## Background
We run and repair our own machines, which have closed process chambers. Inside each chamber a tool is pressed or lifted from outside the wall. We need an electric rod cylinder with a round sealing flange, 500 a year.

The wall has a 60 mm hole and six M6 bolts on a 96 mm circle. Pressure in the chamber is near atmospheric, with dust and splashes. The hall outside is dry.

## Goals
- 200 mm stroke and a sustained push of 784 N at the tool.
- Lift 25 kg, and travel at 125 mm/s with a light tool. Full force and full speed are never needed together.
- Hold position against the full 784 N when power fails.
- Return to a position within 0.05 mm, approached from one side. The rod may turn at most 1.5 degrees either way.
- Change the motor with the unit on the wall and the load held. Grease the drive and check the holding device without dismantling the drive.

## Constraints
- Flange within 125 mm diameter. Behind it, the body fits a section 85 mm square, not necessarily centred, and ends within 600 mm of the wall, free cable excluded.
- Retracted tool face within 120 mm of the wall's outer face.
- At most 7 kg, carried by the flange alone, in any position.
- Pushing tools need a flat face. Hung tools use six M3 on a 30 mm circle with a 16 mm pilot, or one M10. Our own guides take side loads.
- No electrical parts inside the chamber.
- Our separate controller gives 24 V and about 55 W, through a 6-pole round plug and a 10-pole flat plug.
- The maker is a machining shop. It has no casting tools for metal parts, and one fitter assembles each unit with hand tools.

The designer's answer:

**Force first, then speed**

The tool needs 784 N. I allow 116 N for the drag of the rod's seals, so the drive must give 900 N. The 85 mm section settles the layout: a 56 mm motor beside a 64 mm frame needs 120 mm, so the motor goes in line behind the screw. The 600 mm length allows that.

I take a 12 mm ball screw with 4 mm lead. At 87 % efficiency it needs 900 × 0.004 / (2π × 0.87) = 0.66 N m. A NEMA 23 stepper holds 1.4 N m. A 10 mm lead would need 1.65 N m, more than the motor has. A sliding screw at about 40 % would need 1.4 N m, which leaves nothing. With 4 mm lead, 125 mm/s is 1,875 rpm. A stepper loses torque with speed, so I expect the full push up to about 20 mm/s, 25 kg lifted at up to about 60 mm/s, and about 5 kg at top speed. These are estimates to be tested.

The screw is in compression between nut and bearings when the rod pushes. With a 9.5 mm core and 230 mm free length it buckles at π² × 205,000 × 400 / 230² = 15 kN, so buckling isn't the limit. Whirl of the free end matters more. With the rod retracted, about 240 mm of screw stands beyond the nut, and I estimate its first whirl at four times top speed. An acetal bush on the tip, 33.4 mm in the rod's 34 mm bore, catches it if it swings.

**Thrust stays out of the motor**

Two 7000 A angular contact bearings sit face to face in a turned 6061 housing. Steel collars and a locknut clamp the inner rings, and a screwed retainer clamps the outer ones. When the rod pushes, the screw pushes the housing away from the frame, and four M3 screws hold its flange: 900 / 4 / 5.03 = 45 MPa each, before tightening. They get thread locker because the thrust reverses.

An Oldham coupling follows, with 7075 hubs and an acetal spacer. A gap of 1.2 mm at the motor's hub absorbs length errors, so no thrust crosses it. The spacer is kept on the screw's hub by a shoulder screw, and tenons and slots have 30 degree lead-ins. The motor can then be pushed in blind, once its hub is within 6 degrees of the slot.

**Where the brake has to sit**

A brake behind the motor would be simpler to wire, but the load would drop when the motor comes off. I put a 24 V spring-applied brake on the screw, ahead of the coupling. With efficiency taken as 90 % here, to be on the safe side, the full push drives back 784 × 0.004 × 0.9 / 2π = 0.45 N m, and the brake holds 0.75 N m, a factor of 1.7. A shaft seal on the rear collar keeps grease away from it. A 10 mm window above the air gap, under a small lid, lets the fitter check wear.

**A round rod that mustn't turn**

A key or flat on the rod would leak past the lip seals, so the rod stays round and something inside the frame stops it turning. The frame is a 64 mm square 6063 extrusion with a 49 mm bore and two side grooves. Acetal shoes on the piston run in the grooves. Their play of 0.33 mm a side at a radius of 27.5 mm gives 0.7 degrees. That leaves room for the extrusion's tolerances, so bore and grooves stay as extruded between the machined ends. The brake housing is a 64 mm length of the same profile.

The rod is stainless tube bought with a honed 34 mm bore, turned and ground to 39.95 mm and polished. M36 × 1.5 threads take the piston and a bonded plug that closes the bore. A flat cap covers the plug for pushing. Without the cap, the plug offers the M3 circle, the 16 mm pilot and the M10 thread. Rubber rings on both piston faces meet the stops 2 mm beyond each end of the stroke. The drive homes against the rear stop, so it needs no limit switch.

**Sealing at the wall**

The nose is turned from 6061 and holds a 50 mm polymer-lined bush, a U-cup and a wiper. Making nose and flange in one piece would turn most of a 110 mm bar into chips. I split them: a plain sleeve with a collar, an 8 mm flange ring in front of the collar and a 12 mm adapter plate behind it. A 4 mm O-ring in the ring's face seals the wall, and a 2 mm one seals the sleeve. The user's M6 bolts pass through ring and plate, so the push doesn't hang on the six M5 screws between them.

Lying level, about 60 N of weight acts some 200 mm behind the flange. That is 12 N m, or 120 N on each of the upper two M6 screws between plate and frame. The push adds 225 N to each, still far below the 9 kN or so that a tightened M6 clamps with, so the flange alone carries the unit.

The moving rod changes the air volume in the frame. A porous plug on top, just behind the adapter plate, lets the frame breathe from the dry hall.

**Motor end and wiring**

The motor plate is milled from 6061, since it locates the housing, motor and cover. The cover is extruded, with its screw bosses in the section. Only the end cap, the encoder's dust cap and the rubber strain relief justify moulds at 500 a year. The caps are ABS with 1.5 degrees of draft.

A magnetic encoder on the motor's rear shaft gives 500 pulses, or 2,000 counts, a turn: 0.002 mm each. It doesn't see the coupling's play, which adds about 0.005 mm between directions. The brake lead runs along the frame profile's groove and through a grommet beside the motor. It stays in place when the motor comes out. No cable moves with the rod.

**Building and servicing it**

Screw, nut, piston, bearings, brake, first coupling hub and rod go together on the bench and slide into the frame from behind. The brake housing follows, then adapter plate, nose, flange ring and rod cap at the front, then motor plate, motor, cover and end cap.

To change the motor, the fitter takes off the end cap, unplugs the pigtails and frees the earth, then undoes the cover's two screws and slides it off, unplugs the brake lead and takes out four M4 screws. Grease goes through a plug on top with the rod more than half out.

**Check against the brief**

- Stroke 200 mm: met, with 2 mm to each stop.
- Push 784 N: met for torque, 0.66 of 1.4 N m, and for the thrust screws, 225 N each against some 2 kN of preload. Heating and bearing life in a sustained push are to be tested.
- 25 kg lifted, and 125 mm/s with a light tool: to be tested.
- Holding 784 N without power: met by the brake's rating, 0.75 against 0.45 N m.
- Return within 0.05 mm: to be tested.
- Rod rotation: met, 0.7 degrees. The groove could be 0.7 mm wider before it reached 1.5.
- Size: met. The flange is 110 mm across (limit 125), the body 70 × 77 mm (85 × 85), and the strain relief ends 537.5 mm behind the wall (600). The tool face stands 103 mm inside (120).
- Mass: about 6 kg by estimate, under 7 kg; to be weighed.
- Power: 48 W for the motor, 6.6 W for the brake and 0.5 W for the encoder make 55 W. That leaves no reserve, so the draw is to be tested.
- Wall: the bolt circle fits, but the 59.96 mm nose needs a hole of at least 60 mm, so its tolerance must be asked. Tool (six M3 on 30 mm, 16 mm pilot, M10) and plugs (6 and 10 poles): met. No electrical parts in the chamber: met, the nearest sits 308 mm behind the wall.
- Sealing against dust and splashes, and the vent's flow at top speed: to be tested.
- Motor change on the wall, greasing and brake check: met, with the brake on the screw and the plug and window outside.
- Making: no metal castings, met. One fitter with hand tools: to be tried, with a draw bolt for the rod bush.

The weak spot is side load. At full stroke, nut and bush are only 60 mm apart while the tool is 292 mm ahead of the bush's centre, so a side force reaches the nut nearly five times larger. The outside guide is essential. Changing the rod's seals also means taking the unit off the wall. This design keeps the nose slim and closed, but the buyer must still agree.

design.py (build123d, millimetres) builds the pieces and their assembly, and ends with product, the parts list, where each made piece names the folder of its shop programs. Its other words: bodies: what moves as one, the first standing still; joins: how the copies of a body hold; joints: a tree, each at 0 in the pose drawn; stops: copies that meet at the end of a range; couples: gears, screws, belts and cables; cables: drawn only; order: each copy with the way it comes from, and how far; show: about six seconds of the product at work; stands: false if it is held, hung or bolted down; mounted: what a wall, door or bench holds; carries: the load of its use; yearly: how many are made in a year; spec: the ratings, loads, sizes and flows of such a product; drives: what moves each axis; tools: tool points with their payload; unit: two parts of one bought reducer or screw. Part 1 of 2:

FILE: design.py
"""Electric rod cylinder, 64 mm frame, 200 mm stroke, with holding brake and round sealing flange.

Each piece is drawn with z along the actuator toward the motor and y up. A station (X_...) is a
distance from the flange's sealing face toward the motor. Round pieces are lists of corners,
(diameter, z) or (diameter, z, chamfer), from the front end to the rear end.
"""
from math import cos, hypot, radians, sin, tan

from build123d import *


# ---- Axis
STROKE, OVERTRAVEL, LEAD = 200, 2, 4
PUSH, PAYLOAD, SPEED = 784, 25, 125
DRIVE_FORCE, DRIVE_TORQUE = 900, 0.66  # the controller's limit: the push, and about 100 N for the drag of the seals
SLIP = 0.04  # comes off the close-fitting spigots
EDGE = 0.5  # lead-in and edge break

# ---- ISO metric threads and fasteners
PITCH = {2: 0.4, 2.5: 0.45, 3: 0.5, 4: 0.7, 5: 0.8, 6: 1, 10: 1.5}
TAP_DRILL = {2: 1.6, 2.5: 2.05, 3: 2.5, 4: 3.3, 5: 4.2, 6: 5, 10: 8.5}
CLEARANCE = {2: 2.4, 3: 3.4, 4: 4.5, 5: 5.5, 6: 6.6}
COUNTERBORE = {3: 6.5, 4: 8, 5: 10, 6: 11}
COUNTERSINK = {2: 4.6, 6: 13.6}  # for ISO 10642 heads
TAP_LEAD = 3  # pitches drilled beyond a blind thread
DOWEL_D, DOWEL_L, DOWEL_AT = 4, 12, (14, 27.5)  # ISO 2338
DOWEL_TIGHT, DOWEL_FREE, DOWEL_DRILL, DOWEL_DEPTH, DOWEL_RUNOUT = 3.98, 4.03, 3.8, 7, 1.5

# ---- Extrusion of frame and brake housing
FRAME, FRAME_R, FRAME_L, BRAKE_HOUSING_L = 64, 2, 294, 64
FRAME_BORE = 49  # stays as extruded, 0.7 or more clear of all that lies in it
WAY_W, WAY_FLOOR, WAY_R = 10.7, 29, 0.8  # grooves as extruded: the shoes take torque only, and let the rod turn 0.7 degrees each way
PORT_PITCH, PORT_M, PORT_THREAD = 50, 6, 16
SLOT_PITCH, SLOT_MOUTH, SLOT_LIP, SLOT_W, SLOT_H, SLOT_R = 25, 6.5, 2, 10.5, 3.6, 0.5  # for DIN 562 M6 square nuts
GATE_AT, GATE_L, GATE_W, GATE_R = 25, 17, 11, 3  # a pocket in each slot, where the square nuts drop in
SEAT_D, SEAT_FRONT, SEAT_REAR = 52, 5, 13  # bored seats in the frame's ends
RECESS_DEPTH, RECESS_PLAY = 7.5, 0.3  # for the bearing housing's flange
BRAKE_SEAT_FRONT, BRAKE_SEAT_REAR = 6.5, 3
M6_SINK = 6.5
GREASE_M, GREASE_L, GREASE_HEAD, GREASE_HEAD_H, GREASE_KEY = 5, 6, 10, 1.5, 1.5  # with the rod over half out, a spray tube reaches the screw through this hole
CLOCK_M, CLOCK_L = 6, 10
VENT_M, VENT_L, VENT_AT = 5, 5, 9  # the air that the rod displaces leaves here, behind the adapter's seat
PLATE_SCREWS, PLATE_M, PLATE_THREAD = (55, 28), 4, 12

# ---- Flange and nose
FLANGE_D, RING_T, ADAPTER_T = 110, 8, 12
BOLT_CIRCLE, BOLTS, MOUNT_M, JOIN_M = 96, 6, 6, 5
JOIN_GRIP = 4.5
FACE_RING, FACE_CORD = 72, 4
FACE_GROOVE_D, FACE_GROOVE_W, FACE_GROOVE_DEPTH = 72.4, 5.2, 3
NOSE_D, NOSE_L, NOSE_CHAMFER = 60, 58, 2
COLLAR_D, COLLAR_T, NOSE_SPIGOT, ADAPTER_SPIGOT = 68, 3, 6, 4
NOSE_RING, NOSE_CORD, NOSE_GLAND_D, NOSE_GLAND_H = 60, 2, 65.4, 1.5  # a face seal on the collar, which it presses onto the adapter with about 600 N
COLLAR_PLAY = 0.15  # the flange ring always seats on the adapter
MOUTH_D, ADAPTER_BORE = 40.6, 41
SEAL_D, WIPER_AT, WIPER_W, SEAL_AT, SEAL_W = 46, 2.5, 4, 11, 5
BUSH_D, BUSH_L = 44, 50  # ISO 3547 wrapped bush

# ---- Rod and piston
ROD_SIZE, ROD_OUT, CAP_T = 40, 38, 7
ROD_D = ROD_SIZE - 0.05
ROD_LEAD_IN, ROD_LEAD_ANGLE = 2.5, 15  # for the lips of wiper and seal, at the cap's seam
ROD_BORE, ROD_M, ROD_PITCH, ROD_RELIEF_W = 34, 36, 1.5, 3
ROD_RELIEF_IN, ROD_RELIEF_OUT, ROD_THREAD_REAR = 36.4, 33.6, 15
CAP_CIRCLE, CAP_M, CAP_SCREWS, CAP_SINK = 30, 3, 6, 3.5
CAP_SPIGOT_D, CAP_SPIGOT_L, CAP_THREAD = 16, 2, 5.5
PLUG_D, PLUG_HEAD, PLUG_L = 36.5, 9, 24
TOOL_M, TOOL_THREAD = 10, 12  # a tool that pulls or hangs takes the cap's place: on its pilot and six M3, or in this thread
PISTON_D, PISTON_L, PISTON_SPIGOT = 47.4, 30, 14
SHOE_L, SHOE_W, SHOE_FLOOR, SHOE_TOP, SHOE_GRIP, SHOE_EDGE = 24, 10, 19.5, 28.35, 0.04, 0.8
BUMPER_D, BUMPER_BORE, BUMPER_T = 46.5, 41, 3  # clear of the rod and of the nut's flange

# ---- Ball screw 1204 and its bearings
SCREW_D, JOURNAL_D, END_D, END_FLAT, LOCK_PITCH = 12, 10, 8, 3.5, 1
NUT_D, NUT_L, NUT_FLANGE_D, NUT_FLANGE_T, NUT_FLATS = 24, 40, 40, 10, 30  # flanged nut SFU1204
NUT_CIRCLE, NUT_M, NUT_THREAD = 32, 4, 12
TIP_D, TIP_L, TIP_BORE, TIP_VENT_D, TIP_VENT_CIRCLE, TIP_VENTS = 33.4, 12, 8.1, 5, 22, 3  # only catches the tip, whose first whirl lies at four times top speed
HOLD_FLATS, HOLD_AT, HOLD_L = 10, 3, 10  # a spanner holds the screw here while the locknut is tightened
CLIP_D, CLIP_T = 6, 0.7  # DIN 6799
BEARING_D, BEARING_W, INNER_RING_D, OUTER_RING_BORE, BALL_D, BALLS = 26, 8, 15, 21, 4.6, 10  # size 7000
OUTER_RING_RELIEF = 22.4  # the open side of an angular contact ring
SPACER_D, SPACER_L, SPACER_LEAD_IN, SPACER_LEAD_ANGLE = 14, 7.5, 1, 20  # the shaft seal runs on the rear collar
SHAFT_SEAL_D, SHAFT_SEAL_W, SHAFT_SEAL_SEAT = 22, 4, 4.5  # DIN 3760 form, keeps the grease from the brake
HOUSING_D, HOUSING_POCKET_D, HOUSING_POCKET_L, HOUSING_WEB, HOUSING_WEB_BORE = 47.6, 42, 20, 2.5, 20
THRUST_W, THRUST_WAIST, THRUST_SLOPE, THRUST_R, THRUST_T = 60, 52.4, 20, 4, 4  # the housing's flange, which also shuts the frame's grooves
THRUST_SCREWS, THRUST_M, THRUST_THREAD = (52, 28), 3, 7.5
CLOCK_HOLE = 6.6
RETAINER_D, RETAINER_T, RETAINER_SPIGOT, RETAINER_CIRCLE, RETAINER_M, RETAINER_THREAD = 41, 3, 1.3, 34, 3, 8.5
RETAINER_GAP = 0.3  # the retainer bears on the outer rings alone, whatever their width

# ---- Brake, its window, and the coupling
BRAKE_D, BRAKE_L, BRAKE_CIRCLE, BRAKE_M, BRAKE_THREAD = 47, 29, 40, 3, 7.5
LID_D, LID_T, LID_CIRCLE, LID_M, LID_AT = 22, 2, 16, 2, 16
WINDOW_D, LID_SPIGOT, LID_THREAD = 10, 2, 5
COUPLING_D, TENON_W, TENON_H, HUB_M = 25, 6, 5.5, 4
HUB_BORE_L, HUB_FLOOR, HUB_RELIEF_D, HUB_RELIEF_L = 10, 1.5, 9, 5  # each hub stops on its shaft's end
DISC_L, DISC_SLOT_W, DISC_SLOT_H = 14, 6.05, 5.7
TENON_LEAD_IN, SLOT_LEAD_IN, COUPLING_LEAD_ANGLE = 1.4, 1, 30  # together they catch 1.4 aside, or 6 degrees
KEEP_D, KEEP_L, KEEP_HEAD, KEEP_M, KEEP_THREAD, KEEP_HOLE = 4, 8, 7, 3, 7, 3.2  # a shoulder screw keeps the spacer on the screw's hub
DISC_BORE, DISC_RECESS_D, DISC_PLAY = 5, 8.5, 0.1  # the spacer floats on that screw
END_FLOAT = 1.2  # between spacer and motor hub: more than all lengths stray, so that no thrust reaches the motor

# ---- Motor (NEMA 23) and its plate
MOTOR, MOTOR_L, MOTOR_EAR, MOTOR_FRONT, MOTOR_REAR = 56.4, 65, 5, 10, 14
MOTOR_PILOT, MOTOR_HOLES, MOTOR_M, MOTOR_SHAFT = 38.1, 47.14, 4, 21  # NEMA 23 face
ROTOR_D, YOKE_D, POLES, TAIL_D, TAIL_L, TAIL_FLAT = 28, 48, 8, 6, 7, 2.5
REAR_PILOT, REAR_PILOT_L = 20, 1.5  # recess in the rear bell
PLATE_T = 8
PLATE_SPIGOT, PLATE_STEP, PLATE_STEP_TOP, PLATE_STEP_CORNER, PLATE_SINK = 2, 2, 31, 55, 4.5
PILOT_SEAT, GUIDE_D = 2, 26  # the bore ahead of the motor's pilot leads its hub to the spacer
GROMMET_AT, GROMMET_D, GROMMET_BORE, GROMMET_L, GROMMET_HOLE_L = (30.4, 0), 4, 2.3, 5, 8  # the brake lead comes out beside the motor's flange
LEAD_WAY_AT, LEAD_WAY_L, LEAD_WAY_W, LEAD_WAY_R = (26.5, 0), 9, 10, 4  # a pocket as wide as the housing's groove takes it there
LEAD_BEVEL_D = 8  # a countersink breaks the edge where the lead leaves that groove

# ---- Motor cover, end cap and strain relief
COVER_W, COVER_TOP, COVER_BELT, COVER_L = 70, 45, 4, 107
COVER_SIDE_R, COVER_CROWN_R, COVER_R = 200, 320, 4
COVER_WALL, COVER_PLAY, COVER_BOSS_R, COVER_THREAD = 1.8, 0.2, 4, 12
UPPER_SCREW, UPPER_M, LOWER_SCREW, LOWER_M = (25, 38), 4, (31, -28), 3
END_LOW, END_TOP, END_KNEE, PANEL_W, PANEL_TOP, PANEL_H = 10, 6, -5, 41, 34, 1.5
UPPER_SINK_D, UPPER_FLOOR, NOTCH_R, NOTCH_FLOOR = 8.6, 3.5, 3.6, 5.5
END_SIDE, END_BACK, END_LIP, END_BOSS_WALL, END_FILLET, DRAFT = 3.2, 2.8, 2, 1.6, 0.7, 1.5
RELIEF_Y, RELIEF_W, RELIEF_TIP_W, RELIEF_H, RELIEF_OUT = -15, 33, 28, 17, 33
RELIEF_GROOVES, RELIEF_GROOVE_AT, RELIEF_GROOVE_PITCH, RELIEF_GROOVE_W, RELIEF_GROOVE_DEPTH = 4, 7, 6.5, 2, 1
RELIEF_COLLAR_W, RELIEF_COLLAR_H, RELIEF_SQUEEZE, RELIEF_SCREWS = 34, 22, 0.5, 45  # the collar lies between end cap and keeper
RELIEF_BOSS_D, RELIEF_PILOT, RELIEF_PILOT_L = 6, 2.3, 8.2
KEEPER_W, KEEPER_T, KEEPER_WINDOW = 56, 2, (24, 12)
CABLE_D, CABLE_PITCH = 7, 11
CABLE_GRIP = 0.4  # the strain relief's bores are this much under the cable

# ---- Encoder
BOARD_D, BOARD_FLAT, BOARD_T = 54, -17.5, 1.6
BOARD_SCREWS, BOARD_M, BOARD_HOLE, BOARD_THREAD = 43, 3, 3.2, 8
PEG_PITCH, PEG_D, PEG_HOLE = 31.2, 2, 2.1  # two pegs centre the board
MAGNET_D, MAGNET_T, MAGNET_GAP = 6, 2.5, 1.4  # the chip reads from 0.5 to 3 away
SENSOR_W, SENSOR_L, SENSOR_H = 4.4, 5, 1.1  # TSSOP-14
CODE_HUB_D, CODE_BORE_L, CODE_FLOOR, CODE_VENT, CODE_M = 14, 6, 1, 3, 3  # the hub stops on the shaft's end
DUST_D, DUST_WALL, DUST_EAR_D, DUST_EAR_T = 32, 1.6, 8, 2
DUST_BOSS_D, DUST_BORE, DUST_SPIGOT_L = 7.6, 16, 1
SOCKET_R, BRAKE_SOCKET_ANGLE, SOCKET_PITCH, SOCKET_W, SOCKET_H, PLUG_OUT = 21, 42, 1.5, 3.5, 4.5, 2  # JST ZH
EARTH_Y, LUG_T, LUG_L = -23, 0.6, 11

HUB_SCREW_L, CODE_SCREW_L, TIE_L = 8, 4, 120

BOOT_D, BOOT_L, BOOT_SLEEVE, INSERT_D, INSERT_OUT = 33, 24, 38, 29, 4
FLAT_W, FLAT_H, FLAT_R, FLAT_L, FLAT_TAPER, FLAT_SLEEVE = 22, 10, 1.5, 40, 12, 26
MOTOR_PLUG_AT, MOTOR_PLUG_HEADING = (492, 181), -28
ENCODER_PLUG_AT, ENCODER_PLUG_HEADING, ENCODER_PLUG_ROLL = (460, 133), -1, 20

# ---- Stations
AXIS_Z = FLANGE_D / 2
X_NOSE = -NOSE_L
X_ROD = X_NOSE - ROD_OUT
X_TIP = X_ROD - CAP_T
X_FRAME = RING_T + ADAPTER_T
X_BRAKE_HOUSING = X_FRAME + FRAME_L
X_PLATE = X_BRAKE_HOUSING + BRAKE_HOUSING_L
X_COVER = X_PLATE + PLATE_T
X_END = X_COVER + COVER_L
X_GREASE = X_BRAKE_HOUSING - 64
X_CLOCK = X_GREASE + 25
X_VENT = X_FRAME + VENT_AT
X_PISTON = X_FRAME + ADAPTER_SPIGOT + OVERTRAVEL + STROKE + BUMPER_T
X_NUT = X_PISTON + PISTON_L
X_HOUSING = X_NUT + BUMPER_T + OVERTRAVEL
X_RETAINER = X_HOUSING + HOUSING_POCKET_L - RETAINER_GAP
X_BEARING = X_RETAINER + RETAINER_SPIGOT
X_LOCKNUT = X_BEARING + 2 * BEARING_W + SPACER_L
X_SHAFT_SEAL = X_BEARING + 2 * BEARING_W + HOUSING_WEB
X_BRAKE = X_SHAFT_SEAL + SHAFT_SEAL_SEAT
X_THRUST = X_BRAKE_HOUSING - RECESS_DEPTH
X_MOTOR = X_COVER + PLATE_STEP
X_MOTOR_HUB = X_MOTOR - MOTOR_SHAFT - HUB_FLOOR
X_DISC = X_MOTOR_HUB - END_FLOAT - DISC_L
X_SCREW_HUB = X_DISC - DISC_PLAY
X_SCREW = 6  # where the ball track starts
X_TAIL = X_MOTOR + MOTOR_L + TAIL_L
X_MAGNET = X_TAIL + CODE_FLOOR
X_BOARD = X_MAGNET + MAGNET_T + MAGNET_GAP + SENSOR_H
X_RELIEF = X_END - RELIEF_SQUEEZE
ROD_L = X_PISTON - X_ROD
NOSE_ALL = NOSE_L + RING_T + NOSE_SPIGOT
HOUSING_L = X_BRAKE_HOUSING + BRAKE_SEAT_FRONT - EDGE - X_HOUSING
HUB_L = HUB_BORE_L + HUB_FLOOR
DUST_H = X_BOARD - X_MOTOR - MOTOR_L
RELIEF_ROOT = X_END + END_LOW + PANEL_H - X_RELIEF
RELIEF_L = RELIEF_ROOT + RELIEF_OUT


# ---- Patterns and features
def circle_of(diameter, count, start=0):
    return [(diameter / 2 * cos(radians(start + 360 * k / count)), diameter / 2 * sin(radians(start + 360 * k / count))) for k in range(count)]


def corners_of(width, height):
    return [(sx * width / 2, sy * height / 2) for sx, sy in ((1, 1), (-1, 1), (-1, -1), (1, -1))]


def both_sides(x, y):
    return [(x, y), (-x, y)]


PORTS = corners_of(PORT_PITCH, PORT_PITCH)
MOUNT_HOLES = circle_of(BOLT_CIRCLE, BOLTS)
JOIN_HOLES = circle_of(BOLT_CIRCLE, BOLTS, 180 / BOLTS)
CAP_HOLES = circle_of(CAP_CIRCLE, CAP_SCREWS, 90)
NUT_HOLES = circle_of(NUT_CIRCLE, 4, 45)
TIP_HOLES = circle_of(TIP_VENT_CIRCLE, TIP_VENTS, 90)
RETAINER_HOLES = circle_of(RETAINER_CIRCLE, 4, 45)
THRUST_HOLES = corners_of(*THRUST_SCREWS)
BRAKE_HOLES = circle_of(BRAKE_CIRCLE, 3, 60)
LID_HOLES = circle_of(LID_CIRCLE, 3, 30)
PLATE_HOLES = corners_of(*PLATE_SCREWS)
MOTOR_SCREWS = corners_of(MOTOR_HOLES, MOTOR_HOLES)
UPPER_HOLES, LOWER_HOLES = both_sides(*UPPER_SCREW), both_sides(*LOWER_SCREW)
BOARD_HOLES = both_sides(BOARD_SCREWS / 2, 0)
PEGS = both_sides(PEG_PITCH / 2, 0)
RELIEF_HOLES = both_sides(RELIEF_SCREWS / 2, 0)
BRAKE_SOCKET_AT = circle_of(2 * SOCKET_R, 1, BRAKE_SOCKET_ANGLE)[0]
ON_BASE = (Align.CENTER, Align.CENTER, Align.MIN)
UNDER = (Align.CENTER, Align.CENTER, Align.MAX)


def chamfered(outside, inside):
    """Both sides of a round piece as (diameter, z) points, with their chamfers cut."""
    loop = outside + inside[::-1]

    def broken(k):
        d, z, *size = loop[k]
        if not size:
            return [(d, z)]
        ways = [((n[0] - d) / 2, n[1] - z) for n in (loop[k - 1], loop[(k + 1) % len(loop)])]
        return [(d + 2 * size[0] * r / hypot(r, h), z + size[0] * h / hypot(r, h)) for r, h in ways]

    return ([p for k in range(len(outside)) for p in broken(k)], [p for k in range(len(outside), len(loop)) for p in broken(k)][::-1])


def lead_in(length, angle):
    """How much a lead-in of this length takes off one side."""
    return length * tan(radians(angle))


def half_section(outside, inside=None):
    outer, inner = chamfered(outside, inside or [(0, outside[0][1]), (0, outside[-1][1])])
    with BuildSketch(Plane.XZ) as section:
        Polygon(*[(d / 2, z) for d, z in outer + inner[::-1]], align=None)
    return section.sketch


def band(outer, inner, start, end, edge=0):
    """Half section of a plain ring or groove."""
    c = (edge,) if edge else ()
    return half_section([(outer, start, *c), (outer, end, *c)], [(inner, start, *c), (inner, end, *c)])


def on_front(points, z=0):
    return Locations(*[Pos(x, y, z) * Rot(180, 0, 0) for x, y in points])


def on_rear(points, z):
    return Locations(*[Pos(x, y, z) for x, y in points])


def on_top(points, y):
    """Points given as (z, x) on a face that looks up."""
    return Locations(*[Pos(x, y, z) * Rot(-90, 0, 0) for z, x in points])


def blind_hole(diameter, depth):
    Cylinder(diameter / 2, depth, align=UNDER, mode=Mode.SUBTRACT)


def tapped_hole(m, depth):
    blind_hole(m, depth)
    blind_hole(TAP_DRILL[m], depth + TAP_LEAD * PITCH[m])


def dowel_hole(diameter):
    blind_hole(diameter, DOWEL_DEPTH)
    blind_hole(DOWEL_DRILL, DOWEL_DEPTH + DOWEL_RUNOUT)


def seat(depth, diameter=SEAT_D, edge=EDGE):
    """A bored seat with its lead-in."""
    blind_hole(diameter, depth)
    Cone(diameter / 2, diameter / 2 + edge, edge, align=UNDER, mode=Mode.SUBTRACT)


# ---- Frame and brake housing
def frame_section():
    with BuildSketch() as section:
        RectangleRounded(FRAME, FRAME, FRAME_R)
        Circle(FRAME_BORE / 2, mode=Mode.SUBTRACT)
        RectangleRounded(2 * WAY_FLOOR, WAY_W, WAY_R, mode=Mode.SUBTRACT)
        with Locations(*PORTS):
            Circle(TAP_DRILL[PORT_M] / 2, mode=Mode.SUBTRACT)
        with Locations(*both_sides(SLOT_PITCH / 2, -FRAME / 2)):
            Rectangle(SLOT_MOUTH, 2 * SLOT_LIP + SLOT_H, mode=Mode.SUBTRACT)
            with Locations((0, SLOT_LIP + SLOT_H / 2)):
                RectangleRounded(SLOT_W, SLOT_H, SLOT_R, mode=Mode.SUBTRACT)
        fillet([v for v in section.vertices() if abs(hypot(v.X, v.Y) - FRAME_BORE / 2) < 0.01], WAY_R)
    return section.sketch


def thrust_flange(play=0):
    """Outline of the bearing housing's flange: two ears on a round waist."""
    x, waist = THRUST_W / 2 + play, THRUST_WAIST / 2 + play
    peak = waist / cos(radians(THRUST_SLOPE))
    y = peak - x * tan(radians(THRUST_SLOPE))
    with BuildSketch() as outline:
        Polygon((x, y), (0, peak), (-x, y), (-x, -y), (0, -peak), (x, -y), align=None)
        fillet([v for v in outline.vertices() if abs(v.X) < 1], waist)
        fillet([v for v in outline.vertices() if abs(v.X) > x - 1], THRUST_R + play)
    return outline.sketch


def nut_gates():
    """Where the lips of the T-slots are milled away."""
    with BuildSketch(Plane.XZ.offset(FRAME / 2)) as gates:
        with Locations(*both_sides(SLOT_PITCH / 2, GATE_AT)):
            RectangleRounded(GATE_W, GATE_L, GATE_R)
    return gates.sketch


def make_frame():
    floor = FRAME_L - RECESS_DEPTH
    with BuildPart() as frame:
        extrude(frame_section(), FRAME_L)
        with on_front([(0, 0)]):
            seat(SEAT_FRONT)
        extrude(Pos(0, 0, floor) * thrust_flange(RECESS_PLAY), RECESS_DEPTH, mode=Mode.SUBTRACT)
        chamfer(frame.faces().sort_by(Axis.Z)[-1].inner_wires().sort_by(SortBy.LENGTH)[-1].edges(), 0.3)
        with on_rear([(0, 0)], floor):
            seat(SEAT_REAR - RECESS_DEPTH, edge=0.3)
        with on_rear(THRUST_HOLES, floor):
            tapped_hole(THRUST_M, THRUST_THREAD)
        extrude(nut_gates(), -SLOT_LIP - SLOT_H, mode=Mode.SUBTRACT)
        for end in (on_front(PORTS), on_rear(PORTS, FRAME_L)):
            with end:
                blind_hole(PORT_M, PORT_THREAD)
        for end in (on_front([DOWEL_AT]), on_rear([DOWEL_AT], FRAME_L)):
            with end:
                dowel_hole(DOWEL_TIGHT)
        with on_top([(X_GREASE - X_FRAME, 0)], FRAME / 2):
            Hole(GREASE_M / 2, FRAME / 4)
        with on_top([(VENT_AT, 0)], FRAME / 2):
            Hole(VENT_M / 2, FRAME / 4)
        with on_top([(X_CLOCK - X_FRAME, 0)], FRAME / 2):
            CounterSinkHole(CLOCK_M / 2, COUNTERSINK[CLOCK_M] / 2, FRAME / 4, 90)
    return frame.part


def make_brake_housing():
    with BuildPart() as housing:
        extrude(frame_section(), BRAKE_HOUSING_L)
        with on_front([(0, 0)]):
            seat(BRAKE_SEAT_FRONT)
        with on_rear([(0, 0)], BRAKE_HOUSING_L):
            seat(BRAKE_SEAT_REAR)
        with on_rear(PORTS, BRAKE_HOUSING_L):
            CounterBoreHole(CLEARANCE[PORT_M] / 2, COUNTERBORE[PORT_M] / 2, M6_SINK)
        with on_rear(PLATE_HOLES, BRAKE_HOUSING_L):
            tapped_hole(PLATE_M, PLATE_THREAD)
        with on_front([DOWEL_AT]):
            dowel_hole(DOWEL_FREE)
        with on_rear([DOWEL_AT], BRAKE_HOUSING_L):
            dowel_hole(DOWEL_TIGHT)
        with on_rear([LEAD_WAY_AT], BRAKE_HOUSING_L):
            Cone(0, LEAD_BEVEL_D / 2, LEAD_BEVEL_D / 2, align=UNDER, mode=Mode.SUBTRACT)
        with on_top([(LID_AT, 0)], FRAME / 2):
            Hole(WINDOW_D / 2, FRAME / 4)
        with on_top([(LID_AT + z, x) for z, x in LID_HOLES], FRAME / 2):
            tapped_hole(LID_M, LID_THREAD)
    return housing.part


LID_OUTSIDE = [(WINDOW_D - 0.1, -LID_SPIGOT, 0.3), (WINDOW_D - 0.1, 0), (LID_D, 0), (LID_D, LID_T, 0.3)]


def make_window_lid():
    with BuildPart() as lid:
        revolve(half_section(LID_OUTSIDE), Axis.Z)
        with on_rear(LID_HOLES, LID_T):
            CounterSinkHole(CLEARANCE[LID_M] / 2, COUNTERSINK[LID_M] / 2, counter_sink_angle=90)
    return lid.part


# ---- Flange and nose
RING_GLAND_AT, RING_RECESS_AT = RING_T - COLLAR_T - NOSE_GLAND_H, RING_T - COLLAR_T - COLLAR_PLAY
RING_OUTSIDE = [(FLANGE_D, 0, EDGE), (FLANGE_D, RING_T, EDGE)]
RING_INSIDE = [(NOSE_D, 0, 0.3), (NOSE_D, RING_GLAND_AT, 0.3), (NOSE_GLAND_D, RING_GLAND_AT), (NOSE_GLAND_D, RING_RECESS_AT, 0.2),
               (COLLAR_D + 0.4, RING_RECESS_AT), (COLLAR_D + 0.4, RING_T, 0.3)]


def make_flange_ring():
    with BuildPart() as ring:
        revolve(half_section(RING_OUTSIDE, RING_INSIDE), Axis.Z)
        revolve(band(FACE_GROOVE_D + 2 * FACE_GROOVE_W, FACE_GROOVE_D, 0, FACE_GROOVE_DEPTH), Axis.Z, mode=Mode.SUBTRACT)
        with on_front(MOUNT_HOLES):
            Hole(CLEARANCE[MOUNT_M] / 2)
        with on_front(JOIN_HOLES):
            CounterSinkHole(JOIN_M / 2, JOIN_M / 2 + EDGE, counter_sink_angle=90)
    return ring.part


ADAPTER_ALL = ADAPTER_T + ADAPTER_SPIGOT
ADAPTER_OUTSIDE = [(FLANGE_D, 0, EDGE), (FLANGE_D, ADAPTER_T, EDGE), (SEAT_D - SLIP, ADAPTER_T), (SEAT_D - SLIP, ADAPTER_ALL, EDGE)]
ADAPTER_INSIDE = [(SEAT_D, 0, EDGE), (SEAT_D, NOSE_SPIGOT + 0.3), (ADAPTER_BORE, NOSE_SPIGOT + 0.3, 0.3), (ADAPTER_BORE, ADAPTER_ALL, 0.3)]


def make_adapter_plate():
    with BuildPart() as plate:
        revolve(half_section(ADAPTER_OUTSIDE, ADAPTER_INSIDE), Axis.Z)
        with on_front(MOUNT_HOLES):
            Hole(CLEARANCE[MOUNT_M] / 2)
        with on_front(PORTS):
            CounterBoreHole(CLEARANCE[PORT_M] / 2, COUNTERBORE[PORT_M] / 2, M6_SINK)
        with on_rear(JOIN_HOLES, ADAPTER_T):
            CounterBoreHole(CLEARANCE[JOIN_M] / 2, COUNTERBORE[JOIN_M] / 2, ADAPTER_T - JOIN_GRIP)
        with on_rear([DOWEL_AT], ADAPTER_T):
            dowel_hole(DOWEL_FREE)
    return plate.part


NOSE_COLLAR_AT = NOSE_L + RING_T - COLLAR_T
NOSE_OUTSIDE = [(NOSE_D - SLIP, 0, NOSE_CHAMFER), (NOSE_D - SLIP, NOSE_COLLAR_AT), (COLLAR_D, NOSE_COLLAR_AT, EDGE), (COLLAR_D, NOSE_L + RING_T, 0.3),
                (SEAT_D - SLIP, NOSE_L + RING_T), (SEAT_D - SLIP, NOSE_ALL, EDGE)]
NOSE_INSIDE = [(MOUTH_D, 0, 0.3), (MOUTH_D, NOSE_ALL - BUSH_L), (BUSH_D, NOSE_ALL - BUSH_L), (BUSH_D, NOSE_ALL, 0.8)]


def make_nose_sleeve():
    with BuildPart() as nose:
        revolve(half_section(NOSE_OUTSIDE, NOSE_INSIDE), Axis.Z)
        for start, width in ((WIPER_AT, WIPER_W), (SEAL_AT, SEAL_W)):
            revolve(band(SEAL_D, ROD_SIZE, start, start + width), Axis.Z, mode=Mode.SUBTRACT)
    return nose.part


# ---- Rod and piston
ROD_THREAD_FRONT = PLUG_L + 1
ROD_OUTSIDE = [(ROD_D - 2 * lead_in(ROD_LEAD_IN, ROD_LEAD_ANGLE), 0), (ROD_D, ROD_LEAD_IN), (ROD_D, ROD_L, 0.3)]
ROD_INSIDE = [(PLUG_D, 0, 0.3), (PLUG_D, PLUG_HEAD), (ROD_M, PLUG_HEAD), (ROD_M, ROD_THREAD_FRONT), (ROD_BORE, ROD_THREAD_FRONT),
              (ROD_BORE, ROD_L - ROD_THREAD_REAR), (ROD_M, ROD_L - ROD_THREAD_REAR), (ROD_M, ROD_L, 0.3)]
ROD_RELIEFS = (ROD_THREAD_FRONT, ROD_L - ROD_THREAD_REAR - ROD_RELIEF_W)


def make_rod():
    with BuildPart() as rod:
        revolve(half_section(ROD_OUTSIDE, ROD_INSIDE), Axis.Z)
        for start in ROD_RELIEFS:
            revolve(band(ROD_RELIEF_IN, ROD_BORE - 1, start, start + ROD_RELIEF_W), Axis.Z, mode=Mode.SUBTRACT)
    return rod.part


PLUG_OUTSIDE = [(PLUG_D - SLIP, 0, 0.3), (PLUG_D - SLIP, PLUG_HEAD), (ROD_M, PLUG_HEAD), (ROD_M, PLUG_L, 1)]
PLUG_SEAT = CAP_SPIGOT_L + EDGE
PLUG_INSIDE = [(CAP_SPIGOT_D, 0, 0.3), (CAP_SPIGOT_D, PLUG_SEAT), (0, PLUG_SEAT), (0, PLUG_L)]


def make_rod_plug():
    with BuildPart() as plug:
        revolve(half_section(PLUG_OUTSIDE, PLUG_INSIDE), Axis.Z)
        revolve(band(ROD_SIZE, ROD_RELIEF_OUT, PLUG_HEAD, PLUG_HEAD + ROD_RELIEF_W), Axis.Z, mode=Mode.SUBTRACT)
        with on_front(CAP_HOLES):
            tapped_hole(CAP_M, CAP_THREAD)
        with on_front([(0, 0)], PLUG_SEAT):
            tapped_hole(TOOL_M, TOOL_THREAD)
    return plug.part


CAP_OUTSIDE = [(ROD_D, 0, 0.8), (ROD_D, CAP_T, 0.3), (CAP_SPIGOT_D - SLIP, CAP_T), (CAP_SPIGOT_D - SLIP, CAP_T + CAP_SPIGOT_L, 0.3)]


def make_rod_cap():
    with BuildPart() as cap:
        revolve(half_section(CAP_OUTSIDE), Axis.Z)
        with on_front(CAP_HOLES):
            CounterBoreHole(CLEARANCE[CAP_M] / 2, COUNTERBORE[CAP_M] / 2, CAP_SINK)
    return cap.part


PISTON_OUTSIDE = [(ROD_M, -PISTON_SPIGOT, 1), (ROD_M, 0), (PISTON_D, 0, 0.3), (PISTON_D, PISTON_L, 0.3)]
PISTON_INSIDE = [(NUT_D, -PISTON_SPIGOT, EDGE), (NUT_D, PISTON_L, EDGE)]


def make_piston():
    with BuildPart() as piston:
        revolve(half_section(PISTON_OUTSIDE, PISTON_INSIDE), Axis.Z)
        revolve(band(ROD_SIZE, ROD_RELIEF_OUT, -ROD_RELIEF_W, 0), Axis.Z, mode=Mode.SUBTRACT)
        with on_rear(NUT_HOLES, PISTON_L):
            tapped_hole(NUT_M, NUT_THREAD)
        with BuildSketch(*[Plane(origin=(side * SHOE_FLOOR, 0, PISTON_L / 2), x_dir=(0, 0, 1), z_dir=(side, 0, 0)) for side in (1, -1)]):
            SlotOverall(SHOE_L, SHOE_W)
        extrude(amount=SHOE_W, mode=Mode.SUBTRACT)
    return piston.part


def make_shoe():
    with BuildPart() as shoe:
        with BuildSketch():
            SlotOverall(SHOE_L, SHOE_W + SHOE_GRIP)
        extrude(amount=SHOE_TOP - SHOE_FLOOR)
        chamfer(shoe.edges().group_by(Axis.Z)[-1], SHOE_EDGE)
        chamfer(shoe.edges().group_by(Axis.Z)[0], 0.3)
    return shoe.part


def make_bumper():
    with BuildPart() as bumper:
        with BuildSketch():
            Circle(BUMPER_D / 2)
            Circle(BUMPER_BORE / 2, mode=Mode.SUBTRACT)
        extrude(amount=BUMPER_T)
    return bumper.part


TIP_OUTSIDE = [(TIP_D, 0, 1), (TIP_D, TIP_L, 1)]
TIP_INSIDE = [(TIP_BORE, 0, 0.3), (TIP_BORE, TIP_L, 0.3)]


def make_tip_bush():
    with BuildPart() as bush:
        revolve(half_section(TIP_OUTSIDE, TIP_INSIDE), Axis.Z)
        with on_front(TIP_HOLES):
            Hole(TIP_VENT_D / 2)
    return bush.part


# ---- Thrust bearing
HOUSING_BAND_AT = X_BRAKE_HOUSING - SEAT_REAR + EDGE - X_HOUSING
HOUSING_SHOULDER = X_BEARING + 2 * BEARING_W - X_HOUSING
HOUSING_SEAL_AT, HOUSING_FLANGE_AT, HOUSING_FLOOR = X_SHAFT_SEAL - X_HOUSING, X_THRUST - X_HOUSING, X_BRAKE - X_HOUSING
HOUSING_OUTSIDE = [(HOUSING_D, 0, 0.3), (HOUSING_D, HOUSING_BAND_AT), (SEAT_D - SLIP, HOUSING_BAND_AT, EDGE), (SEAT_D - SLIP, HOUSING_L, EDGE)]
HOUSING_INSIDE = [(HOUSING_POCKET_D, 0, 0.3), (HOUSING_POCKET_D, HOUSING_POCKET_L), (BEARING_D, HOUSING_POCKET_L, EDGE), (BEARING_D, HOUSING_SHOULDER),
                  (HOUSING_WEB_BORE, HOUSING_SHOULDER), (HOUSING_WEB_BORE, HOUSING_SEAL_AT), (SHAFT_SEAL_D, HOUSING_SEAL_AT), (SHAFT_SEAL_D, HOUSING_FLOOR, EDGE),
                  (BRAKE_D, HOUSING_FLOOR), (BRAKE_D, HOUSING_L, EDGE)]


def make_bearing_housing():
    with BuildPart() as housing:
        revolve(half_section(HOUSING_OUTSIDE, HOUSING_INSIDE), Axis.Z)
        with BuildSketch(Plane.XY.offset(HOUSING_FLANGE_AT)):
            add(thrust_flange())
            Circle(FRAME_BORE / 2, mode=Mode.SUBTRACT)
        extrude(amount=THRUST_T)
        with on_rear(THRUST_HOLES, HOUSING_FLANGE_AT + THRUST_T):
            Hole(CLEARANCE[THRUST_M] / 2)
        with on_front(RETAINER_HOLES, HOUSING_POCKET_L):
            tapped_hole(RETAINER_M, RETAINER_THREAD)
        with on_rear(BRAKE_HOLES, HOUSING_FLOOR):
            tapped_hole(BRAKE_M, BRAKE_THREAD)
        with on_top([(X_CLOCK - X_HOUSING, 0)], HOUSING_D / 2):
            Hole(CLOCK_HOLE / 2, HOUSING_D / 4)
    return housing.part


RETAINER_OUTSIDE = [(RETAINER_D, -RETAINER_T, 0.3), (RETAINER_D, 0, EDGE), (BEARING_D - 0.1, 0), (BEARING_D - 0.1, RETAINER_SPIGOT, 0.3)]
RETAINER_INSIDE = [(OUTER_RING_BORE, -RETAINER_T, 0.3), (OUTER_RING_BORE, RETAINER_SPIGOT, 0.3)]


def make_bearing_retainer():
    with BuildPart() as retainer:
        revolve(half_section(RETAINER_OUTSIDE, RETAINER_INSIDE), Axis.Z)
        with on_rear(RETAINER_HOLES, 0):
            Hole(CLEARANCE[RETAINER_M] / 2)
    return retainer.part


SPACER_END_D = SPACER_D - 2 * lead_in(SPACER_LEAD_IN, SPACER_LEAD_ANGLE)
SPACER_OUTSIDE = [(SPACER_END_D, 0), (SPACER_D, SPACER_LEAD_IN), (SPACER_D, SPACER_L - SPACER_LEAD_IN), (SPACER_END_D, SPACER_L)]
SPACER_INSIDE = [(JOURNAL_D + 0.02, 0, 0.2), (JOURNAL_D + 0.02, SPACER_L, 0.2)]


def make_bearing_collar():
    with BuildPart() as collar:
        revolve(half_section(SPACER_OUTSIDE, SPACER_INSIDE), Axis.Z)
    return collar.part


# ---- Oldham coupling
HUB_SEAT, HUB_SCREW_AT = TENON_H - HUB_RELIEF_L, -HUB_FLOOR - HUB_BORE_L / 2
HUB_OUTSIDE = [(COUPLING_D, -HUB_L, EDGE), (COUPLING_D, TENON_H, EDGE)]
HUB_INSIDE = [(END_D, -HUB_L, EDGE), (END_D, -HUB_FLOOR), (KEEP_HOLE, -HUB_FLOOR), (KEEP_HOLE, HUB_SEAT), (HUB_RELIEF_D, HUB_SEAT), (HUB_RELIEF_D, TENON_H)]


def make_coupling_hub():
    flank, tip = TENON_W / 2, TENON_W / 2 - lead_in(TENON_LEAD_IN, COUPLING_LEAD_ANGLE)
    with BuildPart() as hub:
        revolve(half_section(HUB_OUTSIDE, HUB_INSIDE), Axis.Z)
        with BuildSketch(Plane.YZ):
            Polygon((flank, 0), (COUPLING_D, 0), (COUPLING_D, TENON_H), (tip, TENON_H), (flank, TENON_H - TENON_LEAD_IN), align=None)
            mirror(about=Plane.YZ)
        extrude(amount=COUPLING_D, both=True, mode=Mode.SUBTRACT)
        with Locations(*[Rot(0, 0, turn) * Pos(0, COUPLING_D / 2, HUB_SCREW_AT) * Rot(-90, 0, 0) for turn in (0, -90)]):
            Hole(HUB_M / 2, COUPLING_D / 2 - 2)
    return hub.part


DISC_OUTSIDE = [(COUPLING_D, 0, 0.3), (COUPLING_D, DISC_L, 0.3)]
DISC_INSIDE = [(DISC_RECESS_D, 0), (DISC_RECESS_D, DISC_SLOT_H), (DISC_BORE, DISC_SLOT_H),
               (DISC_BORE, DISC_L - DISC_SLOT_H), (DISC_RECESS_D, DISC_L - DISC_SLOT_H), (DISC_RECESS_D, DISC_L)]


def make_coupling_spacer():
    flank, mouth = DISC_SLOT_W / 2, DISC_SLOT_W / 2 + lead_in(SLOT_LEAD_IN, COUPLING_LEAD_ANGLE)
    with BuildPart() as spacer:
        revolve(half_section(DISC_OUTSIDE, DISC_INSIDE), Axis.Z)
        with BuildSketch(Plane.YZ, Plane(origin=(0, 0, DISC_L), x_dir=(1, 0, 0), z_dir=(0, 1, 0))):
            Polygon((0, 0), (mouth, 0), (flank, SLOT_LEAD_IN), (flank, DISC_SLOT_H), (0, DISC_SLOT_H), align=None)
            mirror(about=Plane.YZ)
        extrude(amount=COUPLING_D, both=True, mode=Mode.SUBTRACT)
    return spacer.part


# ---- Motor plate, cover, end cap and strain relief
def cover_outline(inset=0):
    """Flat underneath, with crowned sides and top."""
    width = COVER_W - 2 * inset
    with BuildSketch() as outline:
        with Locations((0, COVER_BELT)):
            Rectangle(width, COVER_TOP, align=(Align.CENTER, Align.MIN))
        for centre in both_sides(COVER_SIDE_R - COVER_W / 2, COVER_BELT):
            with Locations(centre):
                Circle(COVER_SIDE_R - inset, mode=Mode.INTERSECT)
        with Locations((0, COVER_TOP - COVER_CROWN_R)):
            Circle(COVER_CROWN_R - inset, mode=Mode.INTERSECT)
        with Locations((0, COVER_BELT)):
            Rectangle(width, COVER_BELT + FRAME / 2 - inset, align=(Align.CENTER, Align.MAX))
        fillet([v for v in outline.vertices() if abs(v.Y - COVER_BELT) > 1], COVER_R - inset)
    return outline.sketch


def plate_step():
    """The step that locates the cover, clear of its screws."""
    with BuildSketch() as step:
        add(cover_outline(COVER_WALL + COVER_PLAY))
        reach = PLATE_STEP_CORNER + PLATE_STEP_TOP
        Polygon((0, -PLATE_STEP_CORNER), (reach, PLATE_STEP_TOP), (-reach, PLATE_STEP_TOP), align=None, mode=Mode.INTERSECT)
        fillet([v for v in step.vertices() if abs(v.Y - COVER_BELT) > 1], 2)
    return step.sketch


def lead_way():
    with BuildSketch() as way:
        with Locations(LEAD_WAY_AT):
            RectangleRounded(LEAD_WAY_L, LEAD_WAY_W, LEAD_WAY_R)
    return way.sketch


def make_motor_plate():
    top = PLATE_T + PLATE_STEP
    with BuildPart() as plate:
        extrude(cover_outline(), PLATE_T)
        extrude(plate_step(), top)
        revolve(half_section([(SEAT_D - SLIP, -PLATE_SPIGOT, EDGE), (SEAT_D - SLIP, 0)]), Axis.Z)
        with on_rear([(0, 0)], top):
            seat(PILOT_SEAT, MOTOR_PILOT)
        with on_rear([(0, 0)], top - PILOT_SEAT):
            CounterSinkHole(GUIDE_D / 2, GUIDE_D / 2 + 2 * EDGE, counter_sink_angle=90)
        with on_rear(MOTOR_SCREWS, top):
            Hole(MOTOR_M / 2)
        with on_rear(PLATE_HOLES, top):
            CounterBoreHole(CLEARANCE[PLATE_M] / 2, COUNTERBORE[PLATE_M] / 2, PLATE_SINK)
        with on_rear([DOWEL_AT], top):
            Hole(DOWEL_FREE / 2)
        with on_rear(UPPER_HOLES, top):
            Hole(CLEARANCE[UPPER_M] / 2)
        with on_rear(LOWER_HOLES, top):
            Hole(LOWER_M / 2)
        with on_rear([GROMMET_AT], top):
            blind_hole(GROMMET_D, GROMMET_HOLE_L)
        extrude(Pos(0, 0, top - GROMMET_L) * lead_way(), -top, mode=Mode.SUBTRACT)
    return plate.part


def screw_corners(x, y, reach, radius):
    """What lies within reach of the screws at (x, y) and (-x, y), out to their corners."""
    size = 24
    with BuildSketch() as corners:
        with Locations(*both_sides(x + size / 2 - reach, y + (size / 2 - reach) * (1 if y > 0 else -1))):
            RectangleRounded(size, size, radius)
    return corners.sketch


def cover_section():
    with BuildSketch() as room:
        add(cover_outline(COVER_WALL))
        add(screw_corners(*UPPER_SCREW, COVER_BOSS_R, COVER_BOSS_R), mode=Mode.SUBTRACT)
        fillet([v for v in room.vertices() if v.Y > UPPER_SCREW[1] + 1 or (v.Y > UPPER_SCREW[1] - COVER_BOSS_R - 1 and abs(v.X) > UPPER_SCREW[0] + 1)], 1.5)
    with BuildSketch() as section:
        add(cover_outline())
        add(room.sketch, mode=Mode.SUBTRACT)
        with Locations(*UPPER_HOLES):
            Circle(TAP_DRILL[UPPER_M] / 2, mode=Mode.SUBTRACT)
    return section.sketch


def make_motor_cover():
    with BuildPart() as cover:
        extrude(cover_section(), COVER_L)
        for end in (on_front(UPPER_HOLES), on_rear(UPPER_HOLES, COVER_L)):
            with end:
                blind_hole(UPPER_M, COVER_THREAD)
    return cover.part


def drafted(height):
    return height * tan(radians(DRAFT))


def end_side_view(rise):
    """The end cap from the side, upright at the cable and leaning in toward the top."""
    with BuildSketch(Plane.YZ) as view:
        with BuildLine():
            knee, top = (END_KNEE, END_LOW + rise), (COVER_TOP + 1, END_TOP + rise)
            Polyline(knee, (-FRAME, knee[1]), (-FRAME, -1), (top[0], -1), top)
            TangentArc(knee, top, tangent=(1, 0))
        make_face()
    return view.sketch


def end_cap_form(side=0, back=0):
    """The end cap's outer shape, or with its walls taken off, the room in it."""
    high = END_LOW + 2 * PANEL_H
    with BuildPart() as crown:
        extrude(end_side_view(PANEL_H - back), COVER_W, both=True)
        with BuildSketch():
            with Locations((0, PANEL_TOP - back)):
                RectangleRounded(PANEL_W - 2 * back, 2 * FRAME, 3, align=(Align.CENTER, Align.MAX))
        extrude(amount=high, taper=DRAFT, mode=Mode.INTERSECT)
        extrude(end_side_view(-back), COVER_W, both=True)
    with BuildPart() as form:
        loft([cover_outline(side), Pos(0, 0, high) * cover_outline(side + drafted(high))], ruled=True)
        add(crown.part, mode=Mode.INTERSECT)
    return form.part


def end_cap_skin():
    with BuildPart() as skin:
        add(end_cap_form())
        with on_rear(UPPER_HOLES, UPPER_FLOOR):
            Cone(UPPER_SINK_D / 2, UPPER_SINK_D / 2 + drafted(END_LOW), END_LOW, align=ON_BASE, mode=Mode.SUBTRACT)
        extrude(Pos(0, 0, NOTCH_FLOOR) * screw_corners(*LOWER_SCREW, NOTCH_R, NOTCH_R), END_LOW, taper=-DRAFT, mode=Mode.SUBTRACT)
    return skin.part


UPPER_BOSS, LOWER_BOSS = UPPER_SINK_D / 2 + END_BOSS_WALL, NOTCH_R + END_BOSS_WALL


def end_cap_room():
    """The hollow between the bosses, with the screw holes and the strain relief's window."""
    bosses = [(x, RELIEF_Y) for x, _ in RELIEF_HOLES]
    with BuildPart() as room:
        add(end_cap_form(END_SIDE, END_BACK))
        fillet([e for e in room.edges() if e.bounding_box().min.Z > 1], END_FILLET)
        extrude(screw_corners(*UPPER_SCREW, UPPER_BOSS, UPPER_BOSS), END_LOW, taper=-DRAFT, mode=Mode.SUBTRACT)
        extrude(screw_corners(*LOWER_SCREW, LOWER_BOSS, LOWER_BOSS), END_LOW, taper=-DRAFT, mode=Mode.SUBTRACT)
        with on_rear(bosses, 0):
            Cone(RELIEF_BOSS_D / 2, RELIEF_BOSS_D / 2 + drafted(END_LOW), END_LOW, align=ON_BASE, mode=Mode.SUBTRACT)
            Cone(RELIEF_PILOT / 2 + 0.05, RELIEF_PILOT / 2 - 0.05, RELIEF_PILOT_L, align=ON_BASE)
        with on_rear(UPPER_HOLES, 0):
            Cone(CLEARANCE[UPPER_M] / 2 + drafted(UPPER_FLOOR), CLEARANCE[UPPER_M] / 2, UPPER_FLOOR, align=ON_BASE)
        with on_rear(LOWER_HOLES, 0):
            Cone(CLEARANCE[LOWER_M] / 2 + drafted(NOTCH_FLOOR), CLEARANCE[LOWER_M] / 2, NOTCH_FLOOR, align=ON_BASE)
        with BuildSketch(Plane.XY.offset(END_LOW + PANEL_H)):
            with Locations((0, RELIEF_Y)):
                SlotOverall(RELIEF_W, RELIEF_H)
        extrude(amount=-END_BACK)
    return room.part


def end_cap_lip():
    """Four lips that enter the cover."""
    with BuildPart() as lip:
        with BuildSketch():
            add(cover_outline(COVER_WALL + COVER_PLAY))
            add(cover_outline(END_SIDE), mode=Mode.SUBTRACT)
            add(screw_corners(*UPPER_SCREW, UPPER_BOSS + 2, 1), mode=Mode.SUBTRACT)
            add(screw_corners(*LOWER_SCREW, LOWER_BOSS + 2, 1), mode=Mode.SUBTRACT)
        extrude(amount=-END_LIP)
    return lip.part


def make_end_cap():
    with BuildPart() as cap:
        add(end_cap_skin())
        add(end_cap_room(), mode=Mode.SUBTRACT)
        add(end_cap_lip())
    return cap.part


def relief_width(z):
    return RELIEF_W - (RELIEF_W - RELIEF_TIP_W) * (z - RELIEF_ROOT) / RELIEF_OUT


def relief_skin():
    with BuildPart() as skin:
        with BuildSketch():
            SlotOverall(RELIEF_COLLAR_W, RELIEF_COLLAR_H)
        extrude(amount=RELIEF_ROOT - END_BACK)
        with BuildSketch():
            SlotOverall(RELIEF_W, RELIEF_H)
        extrude(amount=RELIEF_ROOT)
        with BuildSketch(Plane.XY.offset(RELIEF_ROOT)):
            SlotOverall(RELIEF_W, RELIEF_H)
        with BuildSketch(Plane.XY.offset(RELIEF_L)):
            SlotOverall(RELIEF_TIP_W, RELIEF_H)
        loft(ruled=True)
        for k in range(RELIEF_GROOVES):
            z = RELIEF_ROOT + RELIEF_GROOVE_AT + k * RELIEF_GROOVE_PITCH
            with BuildSketch(Plane.XY.offset(z - RELIEF_GROOVE_W / 2)):
                Rectangle(2 * RELIEF_W, 2 * RELIEF_H)
                SlotOverall(relief_width(z) - 2 * RELIEF_GROOVE_DEPTH, RELIEF_H - 2 * RELIEF_GROOVE_DEPTH, mode=Mode.SUBTRACT)
            extrude(amount=RELIEF_GROOVE_W, mode=Mode.SUBTRACT)
    return skin.part


def make_strain_relief():
    with BuildPart() as relief:
        add(relief_skin())
        with on_front(both_sides(CABLE_PITCH / 2, 0)):
            Hole((CABLE_D - CABLE_GRIP) / 2)
    return relief.part


def make_relief_keeper():
    with BuildPart() as keeper:
        with BuildSketch():
            SlotOverall(KEEPER_W, RELIEF_COLLAR_H)
            SlotOverall(*KEEPER_WINDOW, mode=Mode.SUBTRACT)
        extrude(amount=KEEPER_T)
        with on_front(RELIEF_HOLES):
            Hole(CLEARANCE[3] / 2)
    return keeper.part

# ---- Encoder
CODE_HUB_END, MAGNET_SEAT_D = CODE_FLOOR + MAGNET_T, MAGNET_D + 0.05
CODE_HUB_OUTSIDE = [(CODE_HUB_D, -CODE_BORE_L, 0.3), (CODE_HUB_D, CODE_HUB_END, 0.3)]
CODE_HUB_INSIDE = [(TAIL_D, -CODE_BORE_L, 0.3), (TAIL_D, 0), (CODE_VENT, 0), (CODE_VENT, CODE_FLOOR), (MAGNET_SEAT_D, CODE_FLOOR), (MAGNET_SEAT_D, CODE_HUB_END, 0.3)]


def make_encoder_hub():
    with BuildPart() as hub:
        revolve(half_section(CODE_HUB_OUTSIDE, CODE_HUB_INSIDE), Axis.Z)
        with on_top([(-CODE_BORE_L / 2, 0)], CODE_HUB_D / 2):
            Hole(CODE_M / 2, CODE_HUB_D / 2 - 1)
    return hub.part


def make_encoder_board():
    with BuildPart() as board:
        with BuildSketch():
            Circle(BOARD_D / 2)
            with Locations((0, BOARD_FLAT)):
                Rectangle(BOARD_D, BOARD_D, align=(Align.CENTER, Align.MAX), mode=Mode.SUBTRACT)
        extrude(amount=BOARD_T)
        with on_front(BOARD_HOLES):
            Hole(BOARD_HOLE / 2)
        with on_front(PEGS):
            Hole(PEG_HOLE / 2)
    return board.part


def dust_cap_skin():
    """The cap stands on the motor with its closed end and two bosses; the board lies on its rim."""
    with BuildPart() as skin:
        Cone(DUST_D / 2, DUST_D / 2 - drafted(DUST_H), DUST_H, align=ON_BASE)
        fillet(skin.edges().sort_by(Axis.Z)[-1], DUST_WALL + 0.8)
        with BuildSketch():
            RectangleRounded(BOARD_SCREWS + DUST_EAR_D, DUST_EAR_D, 3)
        extrude(amount=DUST_EAR_T)
        with on_rear(BOARD_HOLES, DUST_EAR_T):
            Cone(DUST_BOSS_D / 2, DUST_BOSS_D / 2 - drafted(DUST_H - DUST_EAR_T), DUST_H - DUST_EAR_T, align=ON_BASE)
        revolve(half_section([(REAR_PILOT - 0.1, DUST_H), (REAR_PILOT - 0.1, DUST_H + DUST_SPIGOT_L, 0.3)]), Axis.Z)
    return skin.part


def dust_cap_pegs():
    with BuildPart() as pegs:
        with on_front(PEGS):
            Cylinder(PEG_D / 2, BOARD_T, align=ON_BASE)
        chamfer(pegs.edges().group_by(Axis.Z)[0], 0.3)
    return pegs.part


def make_encoder_cap():
    inner, deep, hole = DUST_D / 2 - DUST_WALL, DUST_H - DUST_WALL, CLEARANCE[BOARD_M] / 2
    with BuildPart() as room:
        Cone(inner, inner - drafted(deep), deep, align=ON_BASE)
        fillet(room.edges().sort_by(Axis.Z)[-1], 0.8)
    with BuildPart() as cap:
        add(dust_cap_skin())
        add(room.part, mode=Mode.SUBTRACT)
        Hole(DUST_BORE / 2)
        with on_rear(BOARD_HOLES, 0):
            Cone(hole + drafted(DUST_H) / 2, hole, DUST_H, align=ON_BASE, mode=Mode.SUBTRACT)
        add(dust_cap_pegs())
    return cap.part


# ---- Bought units
def shaft_flat(height, start, end):
    with Locations((0, height, start)):
        Box(END_D, END_D, end - start, align=(Align.CENTER, Align.MIN, Align.MIN), mode=Mode.SUBTRACT)


SCREW_SHOULDER = X_BEARING - SPACER_L - X_SCREW
SCREW_LOCK = (X_LOCKNUT - 1.5 - X_SCREW, X_LOCKNUT + 13 - X_SCREW)
SCREW_END = X_SCREW_HUB - HUB_FLOOR - X_SCREW
CLIP_AT = -TIP_L - 0.1 - CLIP_T


def make_ball_screw():
    end = END_D - 0.01
    with BuildPart() as screw:
        revolve(half_section([(end, -TIP_L - 4, EDGE), (end, 0), (SCREW_D, 0, 0.3), (SCREW_D, SCREW_SHOULDER), (JOURNAL_D, SCREW_SHOULDER),
                              (JOURNAL_D, SCREW_LOCK[1], EDGE), (end, SCREW_LOCK[1]), (end, SCREW_END, EDGE)]), Axis.Z)
        revolve(band(SCREW_D, CLIP_D, CLIP_AT - 0.05, CLIP_AT + CLIP_T), Axis.Z, mode=Mode.SUBTRACT)
        shaft_flat(END_FLAT, SCREW_LOCK[1] + 1, SCREW_END)
        with on_rear(both_sides((HOLD_FLATS + SCREW_D) / 2, 0), HOLD_AT):
            Box(SCREW_D, SCREW_D, HOLD_L, align=ON_BASE, mode=Mode.SUBTRACT)
        with on_rear([(0, 0)], SCREW_END):
            tapped_hole(KEEP_M, KEEP_THREAD)
    return screw.part


def make_ball_nut():
    with BuildPart() as nut:
        with BuildSketch():
            Circle(NUT_FLANGE_D / 2)
            Rectangle(NUT_FLANGE_D, NUT_FLATS, mode=Mode.INTERSECT)
        extrude(amount=NUT_FLANGE_T)
        revolve(half_section([(NUT_D - 0.02, NUT_FLANGE_T - NUT_L, EDGE), (NUT_D - 0.02, 0)]), Axis.Z)
        Hole(SCREW_D / 2 + 0.02)
        with on_rear(NUT_HOLES + both_sides(NUT_CIRCLE / 2, 0), NUT_FLANGE_T):
            Hole(CLEARANCE[NUT_M] / 2)
    return nut.part


BALL_CIRCLE = (BEARING_D + JOURNAL_D) / 2


def make_bearing_inner():
    with BuildPart() as ring:
        revolve(band(INNER_RING_D, JOURNAL_D, 0, BEARING_W, 0.3), Axis.Z)
        with on_rear(circle_of(BALL_CIRCLE, BALLS), BEARING_W / 2):
            Sphere(BALL_D / 2)
    return ring.part


def make_bearing_outer():
    with BuildPart() as ring:
        revolve(band(BEARING_D, OUTER_RING_BORE, 0, BEARING_W, 0.3), Axis.Z)
        with on_rear([(0, 0)], BEARING_W):
            blind_hole(OUTER_RING_RELIEF, BEARING_W / 2)
        with Locations((0, 0, BEARING_W / 2)):
            Torus(BALL_CIRCLE / 2, BALL_D / 2 + 0.02, mode=Mode.SUBTRACT)
    return ring.part


def make_shaft_seal():
    """Its lip points to the front, toward the grease."""
    w, rim = SHAFT_SEAL_W, SHAFT_SEAL_D + 0.2
    with BuildPart() as seal:
        revolve(half_section([(SPACER_D + 2, 0.4), (SPACER_D + 2.6, w - 1), (rim - 2.2, w - 1), (rim - 2.2, 0), (rim, 0, 0.3), (rim, w)],
                             [(SPACER_D + 0.6, 0.4), (SPACER_D - 0.4, 1), (SPACER_D + 1, w)]), Axis.Z)
    return seal.part


# The brake's magnet sits in the bearing housing, round the locknut; armature, disc and plate follow, under the window.
BRAKE_MAGNET, BRAKE_GAP, BRAKE_ARMATURE, BRAKE_DISC_D, BRAKE_DISC_T = 19.5, 0.2, 3, 34, 3.5
BRAKE_BORE, BRAKE_PLATE_BORE, BRAKE_HUB_D, BRAKE_COIL_D, BRAKE_COIL_BORE, BRAKE_YOKE = 21, 16, 13, 35, 26, 3
BRAKE_PLAY = 0.1  # each side of the disc while the coil holds the brake open
BRAKE_DISC_AT = BRAKE_MAGNET + BRAKE_GAP + BRAKE_ARMATURE


def make_brake_body():
    outside = BRAKE_D - SLIP
    with BuildPart() as brake:
        revolve(band(outside, BRAKE_BORE, 0, BRAKE_MAGNET, EDGE), Axis.Z)
        revolve(band(BRAKE_COIL_D, BRAKE_COIL_BORE, BRAKE_YOKE, BRAKE_MAGNET), Axis.Z, mode=Mode.SUBTRACT)
        revolve(band(outside, BRAKE_PLATE_BORE, BRAKE_MAGNET + BRAKE_GAP, BRAKE_DISC_AT), Axis.Z)
        revolve(band(outside, BRAKE_PLATE_BORE, BRAKE_DISC_AT + BRAKE_DISC_T, BRAKE_L), Axis.Z)
        with on_rear(BRAKE_HOLES, 0):
            Cylinder(2.4, BRAKE_L, align=ON_BASE)
            Hole(CLEARANCE[BRAKE_M] / 2)
    return brake.part


def make_brake_coil():
    with BuildPart() as coil:
        revolve(band(BRAKE_COIL_D, BRAKE_COIL_BORE, BRAKE_YOKE, BRAKE_MAGNET - 1), Axis.Z)
    return coil.part
